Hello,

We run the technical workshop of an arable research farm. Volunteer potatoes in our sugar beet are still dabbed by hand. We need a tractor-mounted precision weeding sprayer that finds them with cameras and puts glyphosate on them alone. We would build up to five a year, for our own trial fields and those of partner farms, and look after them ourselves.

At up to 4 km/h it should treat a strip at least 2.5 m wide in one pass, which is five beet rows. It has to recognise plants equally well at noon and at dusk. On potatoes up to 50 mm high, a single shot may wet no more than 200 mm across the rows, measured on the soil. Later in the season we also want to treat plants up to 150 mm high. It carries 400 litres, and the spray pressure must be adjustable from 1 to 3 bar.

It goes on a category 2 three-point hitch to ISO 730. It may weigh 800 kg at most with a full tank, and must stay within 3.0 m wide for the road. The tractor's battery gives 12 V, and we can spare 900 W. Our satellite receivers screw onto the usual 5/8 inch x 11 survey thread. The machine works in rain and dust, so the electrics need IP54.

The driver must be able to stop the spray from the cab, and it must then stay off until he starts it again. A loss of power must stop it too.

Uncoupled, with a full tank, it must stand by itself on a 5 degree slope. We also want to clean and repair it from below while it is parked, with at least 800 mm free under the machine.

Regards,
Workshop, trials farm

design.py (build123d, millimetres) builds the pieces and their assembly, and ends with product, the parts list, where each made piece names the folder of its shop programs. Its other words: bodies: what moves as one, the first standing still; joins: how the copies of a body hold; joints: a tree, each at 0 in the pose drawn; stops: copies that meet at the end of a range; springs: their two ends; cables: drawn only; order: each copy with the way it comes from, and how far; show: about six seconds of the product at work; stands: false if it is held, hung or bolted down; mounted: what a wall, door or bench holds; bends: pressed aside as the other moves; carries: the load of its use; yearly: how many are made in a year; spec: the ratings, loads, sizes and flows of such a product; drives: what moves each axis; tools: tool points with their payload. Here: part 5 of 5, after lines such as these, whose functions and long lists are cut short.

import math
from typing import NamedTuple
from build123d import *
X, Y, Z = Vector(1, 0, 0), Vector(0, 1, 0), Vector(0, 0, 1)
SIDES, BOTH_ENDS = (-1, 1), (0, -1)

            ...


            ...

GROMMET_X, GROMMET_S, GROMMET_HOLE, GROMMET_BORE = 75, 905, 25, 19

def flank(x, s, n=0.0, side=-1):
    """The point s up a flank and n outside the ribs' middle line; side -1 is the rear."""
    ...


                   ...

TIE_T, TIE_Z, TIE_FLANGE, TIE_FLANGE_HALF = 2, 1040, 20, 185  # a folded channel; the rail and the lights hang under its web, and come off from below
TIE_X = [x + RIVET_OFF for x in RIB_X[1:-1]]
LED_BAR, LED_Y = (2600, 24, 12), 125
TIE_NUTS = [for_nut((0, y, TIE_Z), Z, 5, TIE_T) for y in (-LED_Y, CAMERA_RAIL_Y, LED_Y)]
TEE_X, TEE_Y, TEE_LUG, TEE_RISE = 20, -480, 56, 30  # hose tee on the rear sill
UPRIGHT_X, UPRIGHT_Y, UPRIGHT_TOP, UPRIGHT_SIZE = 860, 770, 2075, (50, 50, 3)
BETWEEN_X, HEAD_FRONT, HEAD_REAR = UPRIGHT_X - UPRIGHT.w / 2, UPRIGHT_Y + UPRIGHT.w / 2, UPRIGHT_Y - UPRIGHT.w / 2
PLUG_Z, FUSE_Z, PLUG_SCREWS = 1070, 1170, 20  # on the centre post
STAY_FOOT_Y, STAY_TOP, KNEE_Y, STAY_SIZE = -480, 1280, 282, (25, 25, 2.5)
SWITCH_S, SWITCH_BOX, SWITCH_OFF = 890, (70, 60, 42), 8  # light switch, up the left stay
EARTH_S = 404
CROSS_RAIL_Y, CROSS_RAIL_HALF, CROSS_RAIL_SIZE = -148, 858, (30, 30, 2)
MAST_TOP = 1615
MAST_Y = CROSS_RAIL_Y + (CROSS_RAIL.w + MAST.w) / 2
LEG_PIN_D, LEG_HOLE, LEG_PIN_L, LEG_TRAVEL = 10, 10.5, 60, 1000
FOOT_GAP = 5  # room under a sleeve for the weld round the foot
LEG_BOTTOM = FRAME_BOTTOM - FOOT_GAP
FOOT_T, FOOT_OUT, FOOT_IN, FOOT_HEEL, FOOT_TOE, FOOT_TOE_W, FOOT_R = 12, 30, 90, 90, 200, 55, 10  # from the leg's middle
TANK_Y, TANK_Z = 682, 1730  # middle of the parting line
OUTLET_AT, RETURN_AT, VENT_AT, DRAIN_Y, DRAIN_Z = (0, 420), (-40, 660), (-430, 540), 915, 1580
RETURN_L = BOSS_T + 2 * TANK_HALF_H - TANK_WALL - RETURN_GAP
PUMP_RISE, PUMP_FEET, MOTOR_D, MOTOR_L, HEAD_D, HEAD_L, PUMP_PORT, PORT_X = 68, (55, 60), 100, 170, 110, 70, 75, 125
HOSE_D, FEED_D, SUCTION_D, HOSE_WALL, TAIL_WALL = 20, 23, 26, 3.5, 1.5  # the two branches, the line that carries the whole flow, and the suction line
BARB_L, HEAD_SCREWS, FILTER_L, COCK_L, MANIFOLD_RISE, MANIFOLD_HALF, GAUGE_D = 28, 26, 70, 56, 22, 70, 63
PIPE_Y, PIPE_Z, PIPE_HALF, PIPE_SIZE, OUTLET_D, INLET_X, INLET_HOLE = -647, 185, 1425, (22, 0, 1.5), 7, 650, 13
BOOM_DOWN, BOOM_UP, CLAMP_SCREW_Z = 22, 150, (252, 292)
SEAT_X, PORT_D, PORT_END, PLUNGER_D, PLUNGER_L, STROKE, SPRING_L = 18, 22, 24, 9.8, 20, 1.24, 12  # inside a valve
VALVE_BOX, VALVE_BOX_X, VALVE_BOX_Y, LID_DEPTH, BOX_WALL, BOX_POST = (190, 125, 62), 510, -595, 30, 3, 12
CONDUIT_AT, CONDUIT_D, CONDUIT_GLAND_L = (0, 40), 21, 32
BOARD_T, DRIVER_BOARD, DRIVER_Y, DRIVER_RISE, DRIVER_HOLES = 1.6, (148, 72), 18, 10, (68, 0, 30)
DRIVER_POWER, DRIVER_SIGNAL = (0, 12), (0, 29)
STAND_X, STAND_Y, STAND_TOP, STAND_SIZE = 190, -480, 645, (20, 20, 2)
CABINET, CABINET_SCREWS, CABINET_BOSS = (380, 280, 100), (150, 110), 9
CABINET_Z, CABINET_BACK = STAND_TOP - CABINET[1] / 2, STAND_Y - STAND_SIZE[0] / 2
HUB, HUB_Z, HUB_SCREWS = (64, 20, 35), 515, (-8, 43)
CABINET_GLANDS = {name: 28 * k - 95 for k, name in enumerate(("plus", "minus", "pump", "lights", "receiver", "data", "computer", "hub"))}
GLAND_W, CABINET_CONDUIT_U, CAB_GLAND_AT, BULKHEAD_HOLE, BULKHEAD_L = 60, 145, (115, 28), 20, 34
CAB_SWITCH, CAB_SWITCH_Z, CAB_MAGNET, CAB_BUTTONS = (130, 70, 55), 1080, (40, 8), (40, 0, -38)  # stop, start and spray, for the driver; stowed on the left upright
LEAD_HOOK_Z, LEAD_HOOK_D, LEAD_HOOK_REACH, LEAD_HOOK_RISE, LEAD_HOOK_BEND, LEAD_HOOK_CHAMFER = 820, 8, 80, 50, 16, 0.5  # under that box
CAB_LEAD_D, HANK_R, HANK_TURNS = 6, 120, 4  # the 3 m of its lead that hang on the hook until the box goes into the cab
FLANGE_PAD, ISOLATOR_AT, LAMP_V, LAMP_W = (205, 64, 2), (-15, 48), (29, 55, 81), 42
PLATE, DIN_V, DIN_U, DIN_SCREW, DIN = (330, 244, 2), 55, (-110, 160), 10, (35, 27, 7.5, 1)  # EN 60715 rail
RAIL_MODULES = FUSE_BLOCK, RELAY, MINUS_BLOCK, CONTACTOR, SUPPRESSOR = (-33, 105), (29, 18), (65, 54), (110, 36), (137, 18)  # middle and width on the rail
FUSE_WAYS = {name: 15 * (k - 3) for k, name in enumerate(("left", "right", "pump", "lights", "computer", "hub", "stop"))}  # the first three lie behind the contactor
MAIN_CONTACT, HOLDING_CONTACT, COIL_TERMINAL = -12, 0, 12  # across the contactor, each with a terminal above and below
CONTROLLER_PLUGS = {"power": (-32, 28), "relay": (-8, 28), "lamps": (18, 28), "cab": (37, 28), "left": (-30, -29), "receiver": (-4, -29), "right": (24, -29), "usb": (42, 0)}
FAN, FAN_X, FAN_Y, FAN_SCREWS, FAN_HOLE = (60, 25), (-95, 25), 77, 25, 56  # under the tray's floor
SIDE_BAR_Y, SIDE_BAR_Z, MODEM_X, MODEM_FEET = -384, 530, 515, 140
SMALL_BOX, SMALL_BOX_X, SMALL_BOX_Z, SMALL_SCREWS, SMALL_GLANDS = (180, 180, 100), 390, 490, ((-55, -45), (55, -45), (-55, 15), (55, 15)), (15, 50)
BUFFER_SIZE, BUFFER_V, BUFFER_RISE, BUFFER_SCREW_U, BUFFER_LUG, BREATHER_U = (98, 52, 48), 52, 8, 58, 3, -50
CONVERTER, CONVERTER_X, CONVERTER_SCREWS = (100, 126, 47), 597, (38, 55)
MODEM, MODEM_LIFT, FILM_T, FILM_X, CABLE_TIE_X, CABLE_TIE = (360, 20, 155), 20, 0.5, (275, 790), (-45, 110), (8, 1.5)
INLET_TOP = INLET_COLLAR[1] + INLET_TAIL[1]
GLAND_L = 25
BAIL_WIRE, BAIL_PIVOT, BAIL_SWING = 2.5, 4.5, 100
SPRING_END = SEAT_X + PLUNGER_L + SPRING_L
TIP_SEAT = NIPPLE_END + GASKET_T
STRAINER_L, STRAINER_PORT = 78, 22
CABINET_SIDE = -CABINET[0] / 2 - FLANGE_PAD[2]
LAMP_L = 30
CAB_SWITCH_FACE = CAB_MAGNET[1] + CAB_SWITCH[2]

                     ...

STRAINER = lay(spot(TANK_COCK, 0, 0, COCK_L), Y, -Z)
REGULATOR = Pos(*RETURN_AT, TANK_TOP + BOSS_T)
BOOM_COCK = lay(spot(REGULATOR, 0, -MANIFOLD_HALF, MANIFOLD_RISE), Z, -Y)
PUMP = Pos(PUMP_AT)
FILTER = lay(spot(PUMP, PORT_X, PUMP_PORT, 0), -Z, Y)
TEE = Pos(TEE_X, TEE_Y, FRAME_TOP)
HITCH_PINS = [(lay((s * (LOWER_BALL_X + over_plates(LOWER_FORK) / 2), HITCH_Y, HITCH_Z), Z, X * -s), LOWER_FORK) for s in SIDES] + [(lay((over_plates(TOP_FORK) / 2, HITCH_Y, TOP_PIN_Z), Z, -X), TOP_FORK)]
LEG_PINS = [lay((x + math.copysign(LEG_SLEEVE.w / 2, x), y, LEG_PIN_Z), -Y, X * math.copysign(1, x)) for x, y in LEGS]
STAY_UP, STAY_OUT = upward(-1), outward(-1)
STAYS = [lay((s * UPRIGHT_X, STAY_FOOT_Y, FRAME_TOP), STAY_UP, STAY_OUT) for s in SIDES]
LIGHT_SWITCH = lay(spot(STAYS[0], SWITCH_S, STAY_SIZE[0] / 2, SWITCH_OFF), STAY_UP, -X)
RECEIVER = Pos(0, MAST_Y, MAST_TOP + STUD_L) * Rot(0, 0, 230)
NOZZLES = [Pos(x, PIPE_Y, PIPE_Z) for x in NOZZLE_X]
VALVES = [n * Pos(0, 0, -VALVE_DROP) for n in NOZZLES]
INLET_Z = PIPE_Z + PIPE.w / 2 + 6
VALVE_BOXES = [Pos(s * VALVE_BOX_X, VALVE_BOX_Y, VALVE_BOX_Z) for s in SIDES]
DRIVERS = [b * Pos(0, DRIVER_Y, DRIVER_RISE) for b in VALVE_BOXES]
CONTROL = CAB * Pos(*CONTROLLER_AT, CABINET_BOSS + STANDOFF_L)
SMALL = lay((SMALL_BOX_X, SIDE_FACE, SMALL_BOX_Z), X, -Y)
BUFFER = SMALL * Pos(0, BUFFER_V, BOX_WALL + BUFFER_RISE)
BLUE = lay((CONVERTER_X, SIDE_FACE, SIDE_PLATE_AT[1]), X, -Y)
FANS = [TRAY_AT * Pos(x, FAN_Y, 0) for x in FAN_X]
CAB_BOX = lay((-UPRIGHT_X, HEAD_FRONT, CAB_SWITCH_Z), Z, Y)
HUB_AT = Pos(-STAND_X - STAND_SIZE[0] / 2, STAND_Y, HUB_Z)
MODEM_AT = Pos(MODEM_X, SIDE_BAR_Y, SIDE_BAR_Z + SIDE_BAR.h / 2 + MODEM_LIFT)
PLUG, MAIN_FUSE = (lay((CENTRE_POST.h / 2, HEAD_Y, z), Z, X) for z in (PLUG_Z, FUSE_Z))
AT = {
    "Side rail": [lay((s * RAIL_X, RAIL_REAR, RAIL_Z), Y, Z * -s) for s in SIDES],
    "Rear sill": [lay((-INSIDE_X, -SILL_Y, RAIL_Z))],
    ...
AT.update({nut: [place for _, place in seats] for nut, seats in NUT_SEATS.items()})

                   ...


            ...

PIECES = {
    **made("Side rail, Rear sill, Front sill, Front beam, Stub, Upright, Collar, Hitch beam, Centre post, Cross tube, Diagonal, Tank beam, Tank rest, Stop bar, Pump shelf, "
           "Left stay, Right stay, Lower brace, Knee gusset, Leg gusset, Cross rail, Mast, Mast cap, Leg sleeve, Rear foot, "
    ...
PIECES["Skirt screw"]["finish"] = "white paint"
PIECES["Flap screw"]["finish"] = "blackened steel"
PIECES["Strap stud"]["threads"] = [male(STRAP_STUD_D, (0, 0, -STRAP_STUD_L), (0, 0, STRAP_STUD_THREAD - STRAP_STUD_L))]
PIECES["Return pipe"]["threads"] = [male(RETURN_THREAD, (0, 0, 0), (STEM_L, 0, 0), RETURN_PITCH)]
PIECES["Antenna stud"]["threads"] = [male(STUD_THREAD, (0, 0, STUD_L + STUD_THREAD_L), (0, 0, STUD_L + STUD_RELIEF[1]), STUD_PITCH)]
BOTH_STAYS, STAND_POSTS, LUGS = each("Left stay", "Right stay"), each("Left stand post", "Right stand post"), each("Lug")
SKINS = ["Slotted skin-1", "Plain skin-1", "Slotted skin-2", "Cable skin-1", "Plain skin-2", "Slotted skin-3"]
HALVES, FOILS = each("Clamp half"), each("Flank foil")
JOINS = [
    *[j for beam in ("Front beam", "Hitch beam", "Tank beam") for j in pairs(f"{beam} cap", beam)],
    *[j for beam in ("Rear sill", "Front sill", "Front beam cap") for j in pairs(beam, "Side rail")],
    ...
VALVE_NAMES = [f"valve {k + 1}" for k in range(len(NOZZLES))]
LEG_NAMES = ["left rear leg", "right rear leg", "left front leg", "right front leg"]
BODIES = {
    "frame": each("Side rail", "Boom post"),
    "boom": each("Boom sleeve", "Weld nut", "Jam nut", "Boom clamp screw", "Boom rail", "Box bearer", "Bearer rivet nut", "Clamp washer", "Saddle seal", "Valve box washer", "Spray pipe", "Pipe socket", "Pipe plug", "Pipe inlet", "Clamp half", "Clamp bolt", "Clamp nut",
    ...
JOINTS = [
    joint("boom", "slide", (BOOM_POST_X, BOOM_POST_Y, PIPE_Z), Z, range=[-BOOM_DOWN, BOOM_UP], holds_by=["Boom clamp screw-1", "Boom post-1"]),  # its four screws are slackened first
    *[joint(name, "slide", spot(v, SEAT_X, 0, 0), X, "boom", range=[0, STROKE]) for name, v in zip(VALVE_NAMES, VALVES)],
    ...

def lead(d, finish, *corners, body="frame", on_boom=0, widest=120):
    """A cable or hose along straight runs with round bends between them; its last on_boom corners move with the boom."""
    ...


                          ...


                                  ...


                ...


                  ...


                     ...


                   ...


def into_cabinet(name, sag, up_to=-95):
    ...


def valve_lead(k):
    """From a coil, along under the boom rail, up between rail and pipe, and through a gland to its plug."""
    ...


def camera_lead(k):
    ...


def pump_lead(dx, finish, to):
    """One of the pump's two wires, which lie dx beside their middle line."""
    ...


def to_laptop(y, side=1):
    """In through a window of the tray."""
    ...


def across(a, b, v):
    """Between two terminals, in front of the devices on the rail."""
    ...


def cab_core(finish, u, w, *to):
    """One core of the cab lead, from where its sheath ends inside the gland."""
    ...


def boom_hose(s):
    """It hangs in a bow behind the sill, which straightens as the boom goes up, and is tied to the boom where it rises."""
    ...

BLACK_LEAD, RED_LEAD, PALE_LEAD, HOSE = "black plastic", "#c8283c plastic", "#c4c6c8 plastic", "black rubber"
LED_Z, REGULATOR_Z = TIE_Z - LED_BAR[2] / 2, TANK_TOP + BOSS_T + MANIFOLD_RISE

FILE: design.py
BOW_Y, BOW_Z, LOOP_Z = -522, 95, 301  # the loop over each inlet is as high as the hose's bend radius of 60 asks
GLAND_INSIDE = 8 - CABINET[1] / 2
CAB_LEAD_END = cab(CAB_GLAND_AT[0], GLAND_INSIDE, CAB_GLAND_AT[1])
KNEE_PLUG, LEAD_PLUG = Vector(-UPRIGHT_X - 24, 240, 1235), flank(100, 830, 35)
COIL_AT, CONDUIT_MOUTH = Vector(-895, -552, 325), -CABINET[1] / 2 - CONDUIT_GLAND_L
GLAND_MOUTH, SMALL_GLAND_MOUTH = -CABINET[1] / 2 - GLAND_L, -SMALL_BOX[1] / 2 - GLAND_L  # a lead runs straight through its gland, so that the seal closes round it
MAST_WRAP = [Vector(40 * cos(a), MAST_Y + 40 * sin(a), 1364 - 3.5 * k) for k, a in enumerate(range(45, 1080, 90))]
SPARE_COIL = [COIL_AT + Vector((80 - 2.5 * k) * cos(a) + 8 * sin(k * 50), 6 - 1.2 * k, (80 - 2.5 * k) * sin(a) + 6 * cos(k * 70)) for k, a in enumerate(range(-45, -990, -90))]
HANK_AT = Vector(-UPRIGHT_X, HEAD_FRONT + LEAD_HOOK_REACH - 1.5 * LEAD_HOOK_BEND, LEAD_HOOK_Z + (LEAD_HOOK_D + CAB_LEAD_D) / 2 - HANK_R)
HANK = [HANK_AT + Vector(a * HANK_R, -2 * k, b * HANK_R) for k, (a, b) in enumerate([(-1, -1), (1, -1), (1, 1), (-1, 1)] * HANK_TURNS + [(-1, -1), (1, -1)])]

# Supply: 12 V from the tractor's battery, 75 A at most: battery plug, 100 A main fuse, 16 mm2 red and black cables, isolator, load-dump suppressor, fuse block.
# The links from the isolator to the fuse block and the contactor have only the main fuse ahead of them: they are 16 mm2 too, thin-walled to ISO 6722
# Stop: valves and pump hang on the contactor. The start button in the cab closes it and it holds itself; the stop button, the isolator or a torn cab lead drops it, and it stays open.
# 12 V stop circuit, 0.4 A: 2 A fuse, and four cores of 0.75 mm2 to the cab. The feed core passes the stop button; behind it the hold core returns to the holding contact,
# the start button's core to the coil, and the spray switch's core to the controller. The holding contact is bridged to the coil, which returns to the minus block. A pinched core blows the fuse, and so stops the spray.
# The controller, which the laptop's USB keeps alive, reads the holding contact and the cab's spray switch. While either is off it blanks the drivers; after a stop it also drops the pump relay and holds its lines low.
# 12 V valves, 2 x 12.8 A (15.3 A at 14.4 V): two 20 A fuses, a conduit to each driver board, one short-circuit-proof switch with its clamp and one two-core lead for each of the 29 coils of 0.85 A.
# Once a valve is open, its switch chops the coil's current down to half; a diode carries it between the pulses, and the clamp ends it when the valve shuts.
# 12 V pump, 32 A at 4 bar: 40 A fuse, relay (switched by the controller) with a freewheel diode, two wires of 4 mm2 over the hood.
# 12 V lights, 6 A: 7.5 A fuse, pale lead, switch on the left stay, both LED bars.
# 12 V computer, 10 A: 15 A fuse, capacitor buffer, converter; 19 V 4.7 A to the laptop, which shuts down on its own battery; USB from it to the hub, the modem (5 V 1 A), both fans (5 V 0.6 A) and the controller.
# 12 V hub and controller, 1.8 A: 3 A fuse. The hub feeds its four cameras; the controller feeds the receiver and reads it by RS-232, lights the three lamps, and clocks both driver boards through a six-core lead in each conduit.
CABLES = [
    lead(9, RED_LEAD, spot(PLUG, 0, 20, 10), spot(PLUG, 0, 65, 10), spot(MAIN_FUSE, -42, 65, 30), spot(MAIN_FUSE, -60, -75, 30), spot(MAIN_FUSE, 0, -75, 10), spot(MAIN_FUSE, 0, -20, 10)),
    lead(9, RED_LEAD, spot(MAIN_FUSE, 0, 20, 10), (50, 600, FUSE_Z), *over_hood(44, 26), flank(60, 520, 40), flank(40, 330, 30), *into_cabinet("plus", 275, -27), cab(-131, -27)),
    lead(9, BLACK_LEAD, spot(PLUG, -8, 20, 10), (50, 600, PLUG_Z - 8), *over_hood(38, 4), flank(38, 330, 18), *into_cabinet("minus", 255, -70), cab(60, -45), *terminal(2, -20)),
    pump_lead(-2.1, RED_LEAD, terminal(1, -4)), pump_lead(2.1, BLACK_LEAD, terminal(2, -7)),
    lead(7, RED_LEAD, cab(-131, -2, 45), cab(-108, -2, 45), cab(-108, DIN_V, 45), cab(FUSE_BLOCK[0] - FUSE_BLOCK[1] / 2, DIN_V, 45)),
    lead(7, BLACK_LEAD, *terminal(2, -20, 1)[::-1], *terminal(0, 45, 1)),
    lead(7, RED_LEAD, *across(terminal(0, 30, 1), terminal(3, MAIN_CONTACT, 1), 123)), lead(7, RED_LEAD, *across(terminal(3, MAIN_CONTACT), terminal(0, -22), -13)),
    lead(4, RED_LEAD, *terminal(3, MAIN_CONTACT, 1)[::-1], *terminal(4, 0, 1)), lead(4, BLACK_LEAD, *across(terminal(4, 0), terminal(2, 20), -22)),
    lead(2, BLACK_LEAD, *terminal(3, HOLDING_CONTACT)[::-1], *socket("cab")),
    lead(4, RED_LEAD, *fuse("pump")[::-1], cab(-105, -13, 84), cab(-105, 115, 84), *terminal(1, -4, 1)),
    lead(4, BLACK_LEAD, *across(terminal(1, 4, 1), terminal(2, 7, 1), 112)),  # the minus of the pump relay's freewheel diode
    lead(4, BLACK_LEAD, *fuse("hub")[::-1], cab(CABINET_GLANDS["hub"], -90), cab(CABINET_GLANDS["hub"], GLAND_INSIDE), cab(CABINET_GLANDS["hub"], GLAND_MOUTH),
         cab(CABINET_GLANDS["hub"], 305 - CABINET_Z), (-240, -520, 305), spot(HUB_AT, -40, 0, -80), spot(HUB_AT, -40, 0, 0)),
    lead(3, BLACK_LEAD, *terminal(1, 4)[::-1], *socket("relay")),
    lead(3, RED_LEAD, *fuse("hub")[::-1], *socket("power")),
    *[lead(3, BLACK_LEAD, cab(CABINET_SIDE + LAMP_L, v, LAMP_W), cab(-135, v, LAMP_W), cab(-100, v, 84), cab(20, -5, 84), *socket("lamps")) for v in LAMP_V],
    lead(4, BLACK_LEAD, spot(RECEIVER, 0, 18, 0), spot(RECEIVER, 0, 18, -14), (30, MAST_Y + 5, MAST_TOP - 5), (30, MAST_Y + 5, 1385), *MAST_WRAP, (34, CROSS_RAIL_Y - 26, 1310), (34, CROSS_RAIL_Y - 26, 1235), (100, -225, 1135), flank(100, 520, 35), flank(70, 300, 25),
         *into_cabinet("receiver", 295, -118), *socket("receiver")),

    lead(14, BLACK_LEAD, LEAD_PLUG + STAY_UP * 25, LEAD_PLUG - STAY_UP * 25),  # the plug in the receiver's lead
    lead(4, BLACK_LEAD, LEAD_PLUG + STAY_UP * 25, flank(60, 960, 40), (-60, -262, 1080), (-130, -340, 800), (-258, -418, 680), (-264, -476, 680), (-345, -466, 620), (-345, -445, 500), (-307, -445, 488)),  # its set-up lead, which hangs on the hook
    lead(11, BLACK_LEAD, (-307, -445, 488), (-277, -445, 482)),  # and that lead's plug
    lead(4, BLACK_LEAD, *to_laptop(-520)[::-1], (286, -530, 300), cab(CABINET_GLANDS["data"], 290 - CABINET_Z), cab(CABINET_GLANDS["data"], -CABINET[1] / 2 - BULKHEAD_L)),
    lead(4, BLACK_LEAD, cab(CABINET_GLANDS["data"], 10 - CABINET[1] / 2), cab(CABINET_GLANDS["data"], -110), *[spot(CONTROL, CONTROLLER_PLUGS["usb"][0] + u, v, 7) for u, v in ((45, -45), (45, 0), (3, 0))]),
    lead(6, BLACK_LEAD, *fuse("computer")[::-1], cab(CABINET_GLANDS["computer"], -80), cab(CABINET_GLANDS["computer"], GLAND_INSIDE), cab(CABINET_GLANDS["computer"], GLAND_MOUTH),
         cab(CABINET_GLANDS["computer"], 285 - CABINET_Z), spot(SMALL, SMALL_GLANDS[0], -160, GLAND_W), spot(SMALL, SMALL_GLANDS[0], SMALL_GLAND_MOUTH, GLAND_W),
         spot(SMALL, SMALL_GLANDS[0], -40, GLAND_W), spot(BUFFER, -30, -55, 24), spot(BUFFER, -30, -BUFFER_SIZE[1] / 2, 24)),
    lead(6, BLACK_LEAD, spot(BUFFER, 30, -BUFFER_SIZE[1] / 2, 24), spot(BUFFER, 30, -55, 24), spot(SMALL, SMALL_GLANDS[1], -40, GLAND_W), spot(SMALL, SMALL_GLANDS[1], SMALL_GLAND_MOUTH, GLAND_W),
         spot(SMALL, SMALL_GLANDS[1], -150, GLAND_W), spot(SMALL, 120, -150, 40), spot(BLUE, -10, -100, 30), spot(BLUE, -10, -CONVERTER[1] / 2, 30)),
    lead(5, BLACK_LEAD, spot(BLUE, 10, -CONVERTER[1] / 2, 30), spot(BLUE, 10, -90, 30), (440, -470, 325), (286, -500, 325), *to_laptop(-500)),
    lead(3, PALE_LEAD, spot(MODEM_AT, -MODEM[0] / 2, 0, 110), (305, SIDE_BAR_Y, 670), (283, SIDE_BAR_Y, 700), (232, -374, 748), (120, -360, 748), (35, -360, 700), (10, -364, 655), (-216, -382, 655), *to_laptop(-478, -1)),
    *[lead(3, BLACK_LEAD, spot(fan, 0, FAN[0] / 2, -10), spot(fan, 0, FAN[0] / 2 + 18, -10), (-225, -380, 635), (-225, -455, 635), *to_laptop(y, -1)) for fan, y in zip(FANS, (-486, -492))],
    lead(4, BLACK_LEAD, spot(HUB_AT, -16, -HUB[1] / 2, 15), spot(HUB_AT, -16, -35, 15), *to_laptop(STAND_Y - 35, -1)),
    *[camera_lead(k) for k in range(4)],
    lead(6, PALE_LEAD, *fuse("lights")[::-1], cab(CABINET_GLANDS["lights"], -90), cab(CABINET_GLANDS["lights"], 230 - CABINET_Z), (-230, -505, 200), (-300, -482, 146), (-720, -482, 146), (-800, -575, 240), *SPARE_COIL,
         stay(330, 34, 40), stay(640, 26, 14), spot(LIGHT_SWITCH, -120, 0, SWITCH_BOX[2] / 2), spot(LIGHT_SWITCH, -26, 0, SWITCH_BOX[2] / 2)),
    lead(5, BLACK_LEAD, spot(LIGHT_SWITCH, 26, 0, SWITCH_BOX[2] / 2), spot(LIGHT_SWITCH, 100, 0, SWITCH_BOX[2] / 2), (-890, -130, 1235), (-890, -40, 1243), (-830, -40, 1243), (-780, -122, 1272), (-60, -128, 1272), (GROMMET_X, -200, 1200),
         flank(GROMMET_X, GROMMET_S, 30), flank(GROMMET_X, GROMMET_S, 0), flank(GROMMET_X, GROMMET_S, -20), flank(GROMMET_X, GROMMET_S, -50), (GROMMET_X, -LED_Y, 985), (GROMMET_X, -LED_Y, TIE_Z - LED_BAR[2])),
    lead(5, BLACK_LEAD, (-LED_BAR[0] / 2, -LED_Y, LED_Z), (-1335, -LED_Y, LED_Z), (-1335, LED_Y, LED_Z), (-LED_BAR[0] / 2, LED_Y, LED_Z)),
    # The stop circuit: the cab lead's four cores (feed, hold, start, spray), the bridge from the holding contact to the coil, and the coil's return.
    cab_core(RED_LEAD, -1, -1, cab(20, -45, 56), *fuse("stop")),
    cab_core(BLACK_LEAD, 1, 1, cab(116, -13, 84), cab(CONTACTOR[0], 123, 84), *terminal(3, HOLDING_CONTACT, 1)),
    cab_core(BLACK_LEAD, 1, -1, *terminal(3, COIL_TERMINAL)),
    cab_core(BLACK_LEAD, -1, 1, *socket("cab")),
    lead(2, BLACK_LEAD, *terminal(3, HOLDING_CONTACT)[::-1], *terminal(3, COIL_TERMINAL)),
    lead(2, BLACK_LEAD, *across(terminal(3, COIL_TERMINAL, 1), terminal(2, 20, 1), 112)),
    # The cab lead: black over the hood to the left knee, then 4.9 m of yellow, of which 4.3 m are free beyond its tie on the upright.
    lead(CAB_LEAD_D, BLACK_LEAD, CAB_LEAD_END, cab(CAB_GLAND_AT[0], 290 - CABINET_Z, CAB_GLAND_AT[1]), (150, -450, 290), flank(52, 330, 0), *over_hood(52, -4)[::-1],
         flank(52, 860, 14, 1), flank(KNEE_PLUG.X, 860, 14, 1), KNEE_PLUG),
    lead(CAB_LEAD_D, "#d8a828 plastic", KNEE_PLUG, KNEE_PLUG + Z * 45, (-884, 400, 1340), (-890, 560, 1282), (-900, 680, 1245), (-900, 905, 1285), (HANK[0].X, HANK[0].Y + 8, 1000), *HANK, HANK[-1] + Z * (2 * HANK_R + 30),
         spot(CAB_BOX, -185, 0, CAB_SWITCH_FACE / 2), spot(CAB_BOX, -CAB_SWITCH[0] / 2 - 20, 0, CAB_SWITCH_FACE / 2)),
    lead(3, "#2f8a3a plastic", spot(BLUE, 0, -CONVERTER[1] / 2, 22), spot(BLUE, 0, -110, 22), (480, -470, 265), (370, -470, 265), (330, -470, 345), (470, -478, 370), (490, -486, 250), (380, -486, 240),
         (380, -470, 330), (700, -470, 300), spot(STAYS[1], EARTH_S, 0, 60), spot(STAYS[1], EARTH_S, 0, STAY_SIZE[1] / 2 + 3)),  # earths the converter
    *[valve_lead(k) for k in range(len(NOZZLES))],
    *[c for s, box, board, name in zip(SIDES, VALVE_BOXES, DRIVERS, ("left", "right")) for c in (
        lead(CONDUIT_D, BLACK_LEAD, cab(s * CABINET_CONDUIT_U, CONDUIT_MOUTH), cab(s * CABINET_CONDUIT_U, 180 - CABINET_Z), (s * 275, -550, 180),
             spot(box, -s * 200, *CONDUIT_AT), spot(box, -s * (VALVE_BOX[0] / 2 + CONDUIT_GLAND_L), *CONDUIT_AT), on_boom=2),
        lead(7, RED_LEAD, *[cab(s * (CABINET_CONDUIT_U - 3), v) for v in (CONDUIT_MOUTH, GLAND_INSIDE, -90)], cab(FUSE_BLOCK[0] + FUSE_WAYS[name] + s * 30, -45, 70), *fuse(name)),
        lead(5, BLACK_LEAD, *[cab(s * (CABINET_CONDUIT_U + 4), v) for v in (CONDUIT_MOUTH, GLAND_INSIDE, -100)], *socket(name)),
        *[lead(d, finish, spot(box, -s * (VALVE_BOX[0] / 2 + CONDUIT_GLAND_L), v, CONDUIT_AT[1]), spot(box, -s * 70, v, CONDUIT_AT[1]), spot(board, *plug, CONDUIT_AT[1] - DRIVER_RISE), spot(board, *plug, BOARD_T), body="boom")
          for d, finish, v, plug in ((7, RED_LEAD, -3, DRIVER_POWER), (5, BLACK_LEAD, 4, DRIVER_SIGNAL))])],
    # With all valves shut, the whole flow leaves by the return pipe's four jets, which stir the tank and let the regulator go down to 0.8 bar at the tips.
    # 13.3 cm3 a turn take 1.2 N m at the bypass valve's 4 bar and 70 %.
    # Hoses: strainer to pump, filter to regulator, boom cock over the hood to the tee, tee to both inlets.
    lead(SUCTION_D, HOSE, spot(STRAINER, 19 + BARB_L, 0, STRAINER_PORT), spot(STRAINER, 130, 0, STRAINER_PORT), (-130, 540, 1230), spot(PUMP, PORT_X, -250, 0), spot(PUMP, PORT_X, -PUMP_PORT - BARB_L, 0)),
    lead(FEED_D, HOSE, spot(FILTER, 0, 0, FILTER_L + BARB_L), spot(FILTER, 0, 0, 190), (100, 1100, 1190), (230, 1100, 1440), (RETURN_AT[0], 1100, REGULATOR_Z), spot(REGULATOR, 0, MANIFOLD_HALF / 2 + BARB_L, MANIFOLD_RISE)),
    lead(FEED_D, HOSE, spot(BOOM_COCK, 0, 0, COCK_L + 6 + BARB_L), (RETURN_AT[0], 420, REGULATOR_Z), (-15, 300, REGULATOR_Z), (-20, 285, 1700), (-55, 268, 1500), (-60, 420, 1300), (10, 330, 1090), *over_hood(TEE_X, 8)[1:],
         flank(TEE_X, 260, 12), spot(TEE, 0, 0, 150), spot(TEE, 0, 0, TEE_RISE + 12 + BARB_L), widest=200),
    *[boom_hose(s) for s in SIDES],
]


def put(what, way=None, travel=60, **more):
    what = [what] if isinstance(what, str) else what
    copies = [c for name in what for c in (each(name) if name in AT else [name])]
    return {"put": copies, **({"from": xyz(way), "travel": travel} if way is not None else {}), **more}


def sided(piece, way, travel=60):
    """The first half of the copies from -way, the second from +way."""
    copies = each(piece)
    return [put(copies[:len(copies) // 2], -way, travel), put(copies[len(copies) // 2:], way, travel)]


def axial(piece, travel=60):
    """Each copy along its own axis; those that point the same way go in one step."""
    ways = {}
    for copy, place in zip(each(piece), AT[piece]):
        ways.setdefault(tuple(xyz(place.z_axis.direction)), []).append(copy)
    return [put(copies, Vector(way), travel) for way, copies in ways.items()]


def group(name, *steps): return {"group": name, "steps": list(steps)}
def with_caps(beam, way): return [group(beam.lower(), put(beam), *sided(f"{beam} cap", X)), put(f"@{beam.lower()}", way, 100)]
def hose_on(hose, *tails): return [put(f"{hose} {piece}-{k}", AT[f"{hose} end"][k - 1].z_axis.direction, 30) for k in tails for piece in ("end", "clip")]
def inward(piece, travel): return [{**step, "from": [-v for v in step["from"]]} for step in axial(piece, travel)]


ORDER = [
    # The frame is welded in a jig, and painted.
    put("Side rail-1"), put(["Rear sill", "Front sill"], Z), *with_caps("Front beam", Z), put("Side rail-2", X), put("Stub", Y), put("Upright", Z), *with_caps("Hitch beam", Y), put("Centre post", Z),
    put("Diagonal", Y), put("Cross tube", Y), put("Collar", Z, 820), *with_caps("Tank beam", Y), put(["Lower clevis", "Top clevis", "Lead hook"], Y), put(["Cradle arm", "Tank rest", "Pump shelf"], Z), put("Stop bar", Z),
    put(["Left stay", "Right stay"], Z), *sided("Top beam", X), *sided("Upper brace", X), *sided("Lower brace", X), *sided("Knee gusset", X),
    put("Leg sleeve", Z), put("Leg gusset", Z, 200), put("Boom post", Z), put(["Left stand post", "Right stand post"], Z), put("Stand post cap", Z), put(["Lower stand rail", "Upper stand rail"], -Y), put("Side link", Z),
    put("Side bar", Y), put("Side plate", -Y), group("mast", put("Cross rail"), put("Mast", Y), put("Mast cap", Z), put("Antenna stud", Z)), put("@mast", Z),
    *axial("Collar bolt", 90), *axial("Collar nut", 25), *[step for nut in ("Frame", "Stand", "Earth", "Hub") for step in axial(f"{nut} rivet nut", 20)],
    # The hood's cage is welded and painted; the sheets go in from below.
    group("hood", put("Long base tube-1"), *sided("Short base tube", X), put("Long base tube-2", Y), put(["Rib", "End rib"], Z),
          *inward("Rib tab", 30), *sided("Corner tab", X), put(LUGS[:6], -outward(-1), 30), put(LUGS[6:12], -outward(1), 30), put(LUGS[12:14], -X), put(LUGS[14:], X),
          *[put(f"End panel-{k}", path=[[-100 * e, 0, 0], [0, 0, -1100]]) for k, e in zip((1, 2), SIDES)],
          *[put(SKINS[k], path=[[-20 * e, 0, 0], [0, 0, -1100]]) for k, e in zip((0, -1), SIDES)], put(SKINS[1:-1], -Z, 1100),
          *axial("End rivet", 15), *axial("Flank rivet", 15), *inward("End foil", 20), *inward("Flank foil", 20), put("Slot seal", -Z, 1100), *axial("Grommet", 20),
          *[step for k in range(len(TIE_X)) for step in (
              group(f"tie {k + 1}", put(f"Tie-{k + 1}"), put(each("Tie rivet nut")[k * len(TIE_NUTS):][:len(TIE_NUTS)], -Z, 20)), put(f"@tie {k + 1}", -Z, 1050))], *axial("Tie rivet", 15),
          group("camera bar", put("Camera rail"), *axial("Rail rivet nut", 20), put("Camera bracket", -Y), *axial("Bracket screw", 20), put("Camera", -Z), *axial("Camera screw", 15), put("Lens", -Z, 20)),
          put("@camera bar", -Z, 1050), *axial("Camera rail screw", 50), put("LED bar", -Z, 1050), *axial("LED screw", 30)),
    put("@hood", -X, 2900), *axial("Hood screw", 30),
    put("Curtain", -Z, 150), put("Clamp strip", -Z, 150), *axial("Curtain screw", 30), *sided("Side skirt", X), *axial("Skirt screw", 20),
    *[step for name, leg, foot in zip(LEG_NAMES, each("Leg"), each("Rear foot", "Front foot")) for step in (group(name, put(leg), put(foot, -Z)), put(f"@{name}", -Z, 1220))],
    *[put([pin, bail], place.z_axis.direction, 70) for pin, bail, place in zip(each("Leg pin"), each("Leg pin bail"), LEG_PINS)],
    put(["Receiver", "Receiver dome", "Receiver flap"], Z, 30),
    # The boom is built on a bench.
    group("boom", put("Boom rail"), *sided("Boom sleeve", X), put("Weld nut", -Y), put("Box bearer", Z), *axial("Bearer rivet nut", 20),
          group("pipe", put("Spray pipe"), *axial("Pipe socket", 20), *axial("Pipe plug", 20), put("Pipe inlet", Z, 20), put(HALVES[:5], -Z, 30),
                *[step for k in range(1, len(NOZZLES) + 1) for step in (
                    group(f"nozzle {k}", put(f"Nozzle body-{k}"), put(f"Saddle seal-{k}", Z, 25), put(f"Valve plunger-{k}", X, 10), put(f"Valve spring-{k}", X, 10), put(f"Valve coil-{k}", X, 40)), put(f"@nozzle {k}", -Z, 30))],
                put("Saddle strap", Z, 30), *axial("Saddle screw", 25), put("Tip gasket", -Z, 10), put("Spray tip", -Z, 10), put("Nozzle cap", -Z, 30)),
          put("@pipe", -Z, 80), put(HALVES[5:], Z, 30), *axial("Clamp washer", 15), *axial("Clamp bolt"), *axial("Clamp nut", 20),
          put(["Left valve box", "Right valve box"], Z), *axial("Valve box washer", 70), *axial("Valve box screw", 80), put("Valve driver board", Z, 70), *axial("Driver screw", 70), *axial("Valve gland", 15), *axial("Gland insert", 15), *axial("Blanking pin", 20), *axial("Box conduit gland", 15),
          put("Valve box lid", Z), *axial("Valve lid screw", 45)),
    group("tee", put("Hose tee"), *hose_on("Feed hose", 4), *hose_on("Hose", 1, 2)), put("@tee", -Y, 200), *axial("Tee screw", 20), put("@boom", Z, 340), *axial("Boom stop", 35), *axial("Boom stop nut", 15),
    *[step for screw, nut in zip(each("Boom clamp screw"), each("Jam nut")) for step in (group(screw.lower(), put(screw), put(nut, Y, 20)), put(f"@{screw.lower()}", -Y, 25))],
    # Pump, tank and plumbing.
    group("pump", put(["Pump motor", "Pump rotor"]), put("Wobble plate", X, 20), *axial("Wobble set screw", 15), put("Pump head", X, 30), *axial("Pump head screw", 90)), put("@pump", Y, 200), *axial("Pump screw", 30), put("Pressure filter", Y, 20), put(["Battery plug", "Main fuse"], X), *axial("Plug screw", 20),
    group("tank", put("Tank"), *axial("Tank boss", 20), *axial("Return boss", 20), put("Filler ring", Z), put("Filler basket", Z, 220), put(["Tank lid", "Lid breather"], Z, 30),
          *axial("Drain neck", 20), *axial("Drain cap", 30), put("Vent", Z, 20),
          group("return", put("Return pipe"), put("Return plug", -Z, 20), put("Regulator", Z, 20)), put("@return", Z, RETURN_L + 20), put(["Gauge", "Gauge dial"], Z, 20), put(["Cock body-2", "Cock plug-2"], -Y, 20), put("Hose tail", -Y, 20),
          put(["Cock body-1", "Cock plug-1"], -Z, 20), put("Suction strainer", -Z, 20)),
    put("@tank", Z, 600),
    *[step for k in (1, 2) for step in (group(f"strap {k}", put(f"Tank strap-{k}"), put([f"Strap stud-{2 * k - 1}", f"Strap stud-{2 * k}"], -Z)), put(f"@strap {k}", Z, 520))], *axial("Strap washer", 30), *axial("Strap nut", 30),
    *hose_on("Suction hose", 1, 2), *hose_on("Feed hose", 1, 2, 3), *hose_on("Hose", 3, 4),
    # Electrics.
    put("Cabinet", path=[[0, -20, 0], [0, 0, 100], [0, -200, 0]]),
    group("plate", put("Mounting plate"), put(["Standoff", "Clinch nut"], Y, 20), put("DIN rail", -Y), *axial("Rail screw", 20),
          *[put(device, X, 270) for device in ("End stop-1", "Fuse block", "Pump relay", "Minus block", "Contactor", "Surge suppressor", "End stop-2")],
          put("Controller board", -Y), *axial("Controller screw", 20)),
    put("Small box", -Y, 30), *axial("Cabinet washer", 110), put("@plate", -Y, 120), *axial("Cabinet screw", 120), *axial("Cabinet conduit gland", 15), put("Isolator", path=[[20, 0, 0], [0, -100, 0]]), put("Isolator plate", -X, 20), put("Isolator knob", -X, 45), *axial("Lamp", 40),
    *axial("Box breather", 15), put(["Converter", "Converter plug"], -Y), *axial("Side plate screw", 110), *axial("Cabinet gland", 15), *axial("USB bulkhead", 15),
    put("Buffer module", -Y, 110), *axial("Buffer screw", 110),
    put(["Cabinet lid", "Small box lid"], -Y), *axial("Lid screw", 45),
    group("tray", put("Laptop tray"), *axial("Tray rivet nut", 20), *axial("Window grommet", 15), put("Fan nut", Z), put("Fan", -Z), put("Fan filter", -Z), *axial("Fan screw", 45),
          *[put([leaf, flap], Z, 30) for leaf, flap in zip(each("Hinge leaf"), each("Hinge flap"))], *axial("Leaf screw", 20)),
    put("@tray", Z), *axial("Tray screw"), put("Foam corner", Z),
    group("laptop", put("Laptop"), put("Laptop foot", -Z)), put("@laptop", Z), put("Cable hook", -X), put("USB hub", -X), *axial("Hook screw", 20), put("USB plug", Z, 20),
    group("cover", put("Tray cover"), put(["Foam pad", "Cover seal"], -Z)), put("@cover", Z), *axial("Flap screw", 15), *axial("Cover screw", 20),
    put("Modem", Z), *[put(screw, path=[[0, 0, -60], [100 * s, 0, 0]]) for screw, s in zip(each("Modem screw"), SIDES)],
    put("Rain film", Z, 160), put("Cable tie", in_place="tied"), *axial("Earth screw", 20),
    put("Light switch", STAY_OUT, 80), *axial("Switch screw", 40), *axial("Switch gland", 15),
    group("cab box", put(["Cab switch box", "Stop button"]), put("Cab magnet", -Y)), put("@cab box", Y),
    put(["Lower hitch ball", "Top hitch ball"], Y, 90), put("Hitch spacer", Y, 90), *inward("Lower hitch pin", 130), *inward("Top hitch pin", 120), put(["Lower linchpin", "Top linchpin"], Z),
    *[put(ring, pin.z_axis.direction, 20) for ring, (pin, _) in zip(each("Linchpin ring"), HITCH_PINS)],
]


def spray(*sections): return {name: STROKE * (k in sections) for k, name in enumerate(VALVE_NAMES, 1)}


product = {
    "name": "Tractor-mounted spot sprayer",
    "yearly": 5,  # a research implement, built one at a time
    "pieces": PIECES, "bodies": BODIES, "joins": JOINS, "joints": JOINTS,
    "stops": [{"joint": "boom", "at": -BOOM_DOWN, "between": ["Boom sleeve-1", "Side rail-1"]}, {"joint": "boom", "at": BOOM_UP, "between": ["Boom sleeve-1", "Boom stop-1"]},
              *[{"joint": name, "at": -FOOT_GAP, "between": [foot, sleeve]} for name, foot, sleeve in zip(LEG_NAMES, each("Rear foot", "Front foot"), each("Leg sleeve"))]],
    "drives": [*[{"joint": name, "by": [coil, plunger], "rated": 12, "peak": 15, "speed": 124} for name, coil, plunger in zip(VALVE_NAMES, each("Valve coil"), each("Valve plunger"))],
               {"joint": "pump", "by": ["Pump motor-1", "Pump rotor-1"], "rated": 1.2, "peak": 3.6, "speed": 14400}],
    "tools": [{"on": "Tank-1", "at": [0, TANK_Y, TANK_Z], "payload_kg": 400}],
    "springs": [{"copy": spring, "from": [name, xyz(spot(v, SEAT_X + PLUNGER_L, 0, 0))], "to": ["boom", xyz(spot(v, SPRING_END, 0, 0))]} for spring, name, v in zip(each("Valve spring"), VALVE_NAMES, VALVES)],
    "bends": [list(pair) for pair in zip(each("Leg pin bail"), each("Leg pin"))],
    "cables": CABLES, "order": ORDER,
    "show": [{"move": {"isolator": 90, "boom": BOOM_UP}, "seconds": 0.8}, {"move": {"isolator": 0, "boom": 0}, "light": True, "seconds": 0.8},
             *[{"move": {"pump": 720 * k, **spray(*sections)}, "seconds": 0.5, "steady": True} for k, sections in enumerate((range(1, 8), range(12, 19), range(22, 30), (*range(8, 12), *range(19, 22)), ()), 1)],
             {"move": {f"{name} bail": BAIL_SWING for name in LEG_NAMES}, "seconds": 0.3}, {"move": {f"{name} pin": LEG_PIN_L + 5 for name in LEG_NAMES}, "seconds": 0.6}, {"move": {name: LEG_BOTTOM - FOOT_T for name in LEG_NAMES}, "seconds": 1.3}],
    "carries": [{"on": ["Tank-1"], "newtons": 3924}],
    "stands": False, "mounted": each("Lower hitch ball"),  # the tractor's top link holds the third ball as well
    "spec": {"grams": 300000, "volts": 12, "watts": 900,
             "ip": 54,  # holds for the enclosures; the vented laptop tray only sheds rain
             "loads": [{"in": "Spray pipe-1", "bar": 4}, {"in": "Tank-1", "bar": 0.05}],  # the tank is vented, and bears only its depth of water
             "flows": [{"of": "water", "bar": 3, "in": [INLET_X, PIPE_Y, INLET_Z + INLET_TOP - 4], "out": [0, PIPE_Y, PIPE_Z - TIP_SEAT - 4], "open": {"valve 15": STROKE}, "shut": {"valve 15": 0}, "bore": 1}]},
}
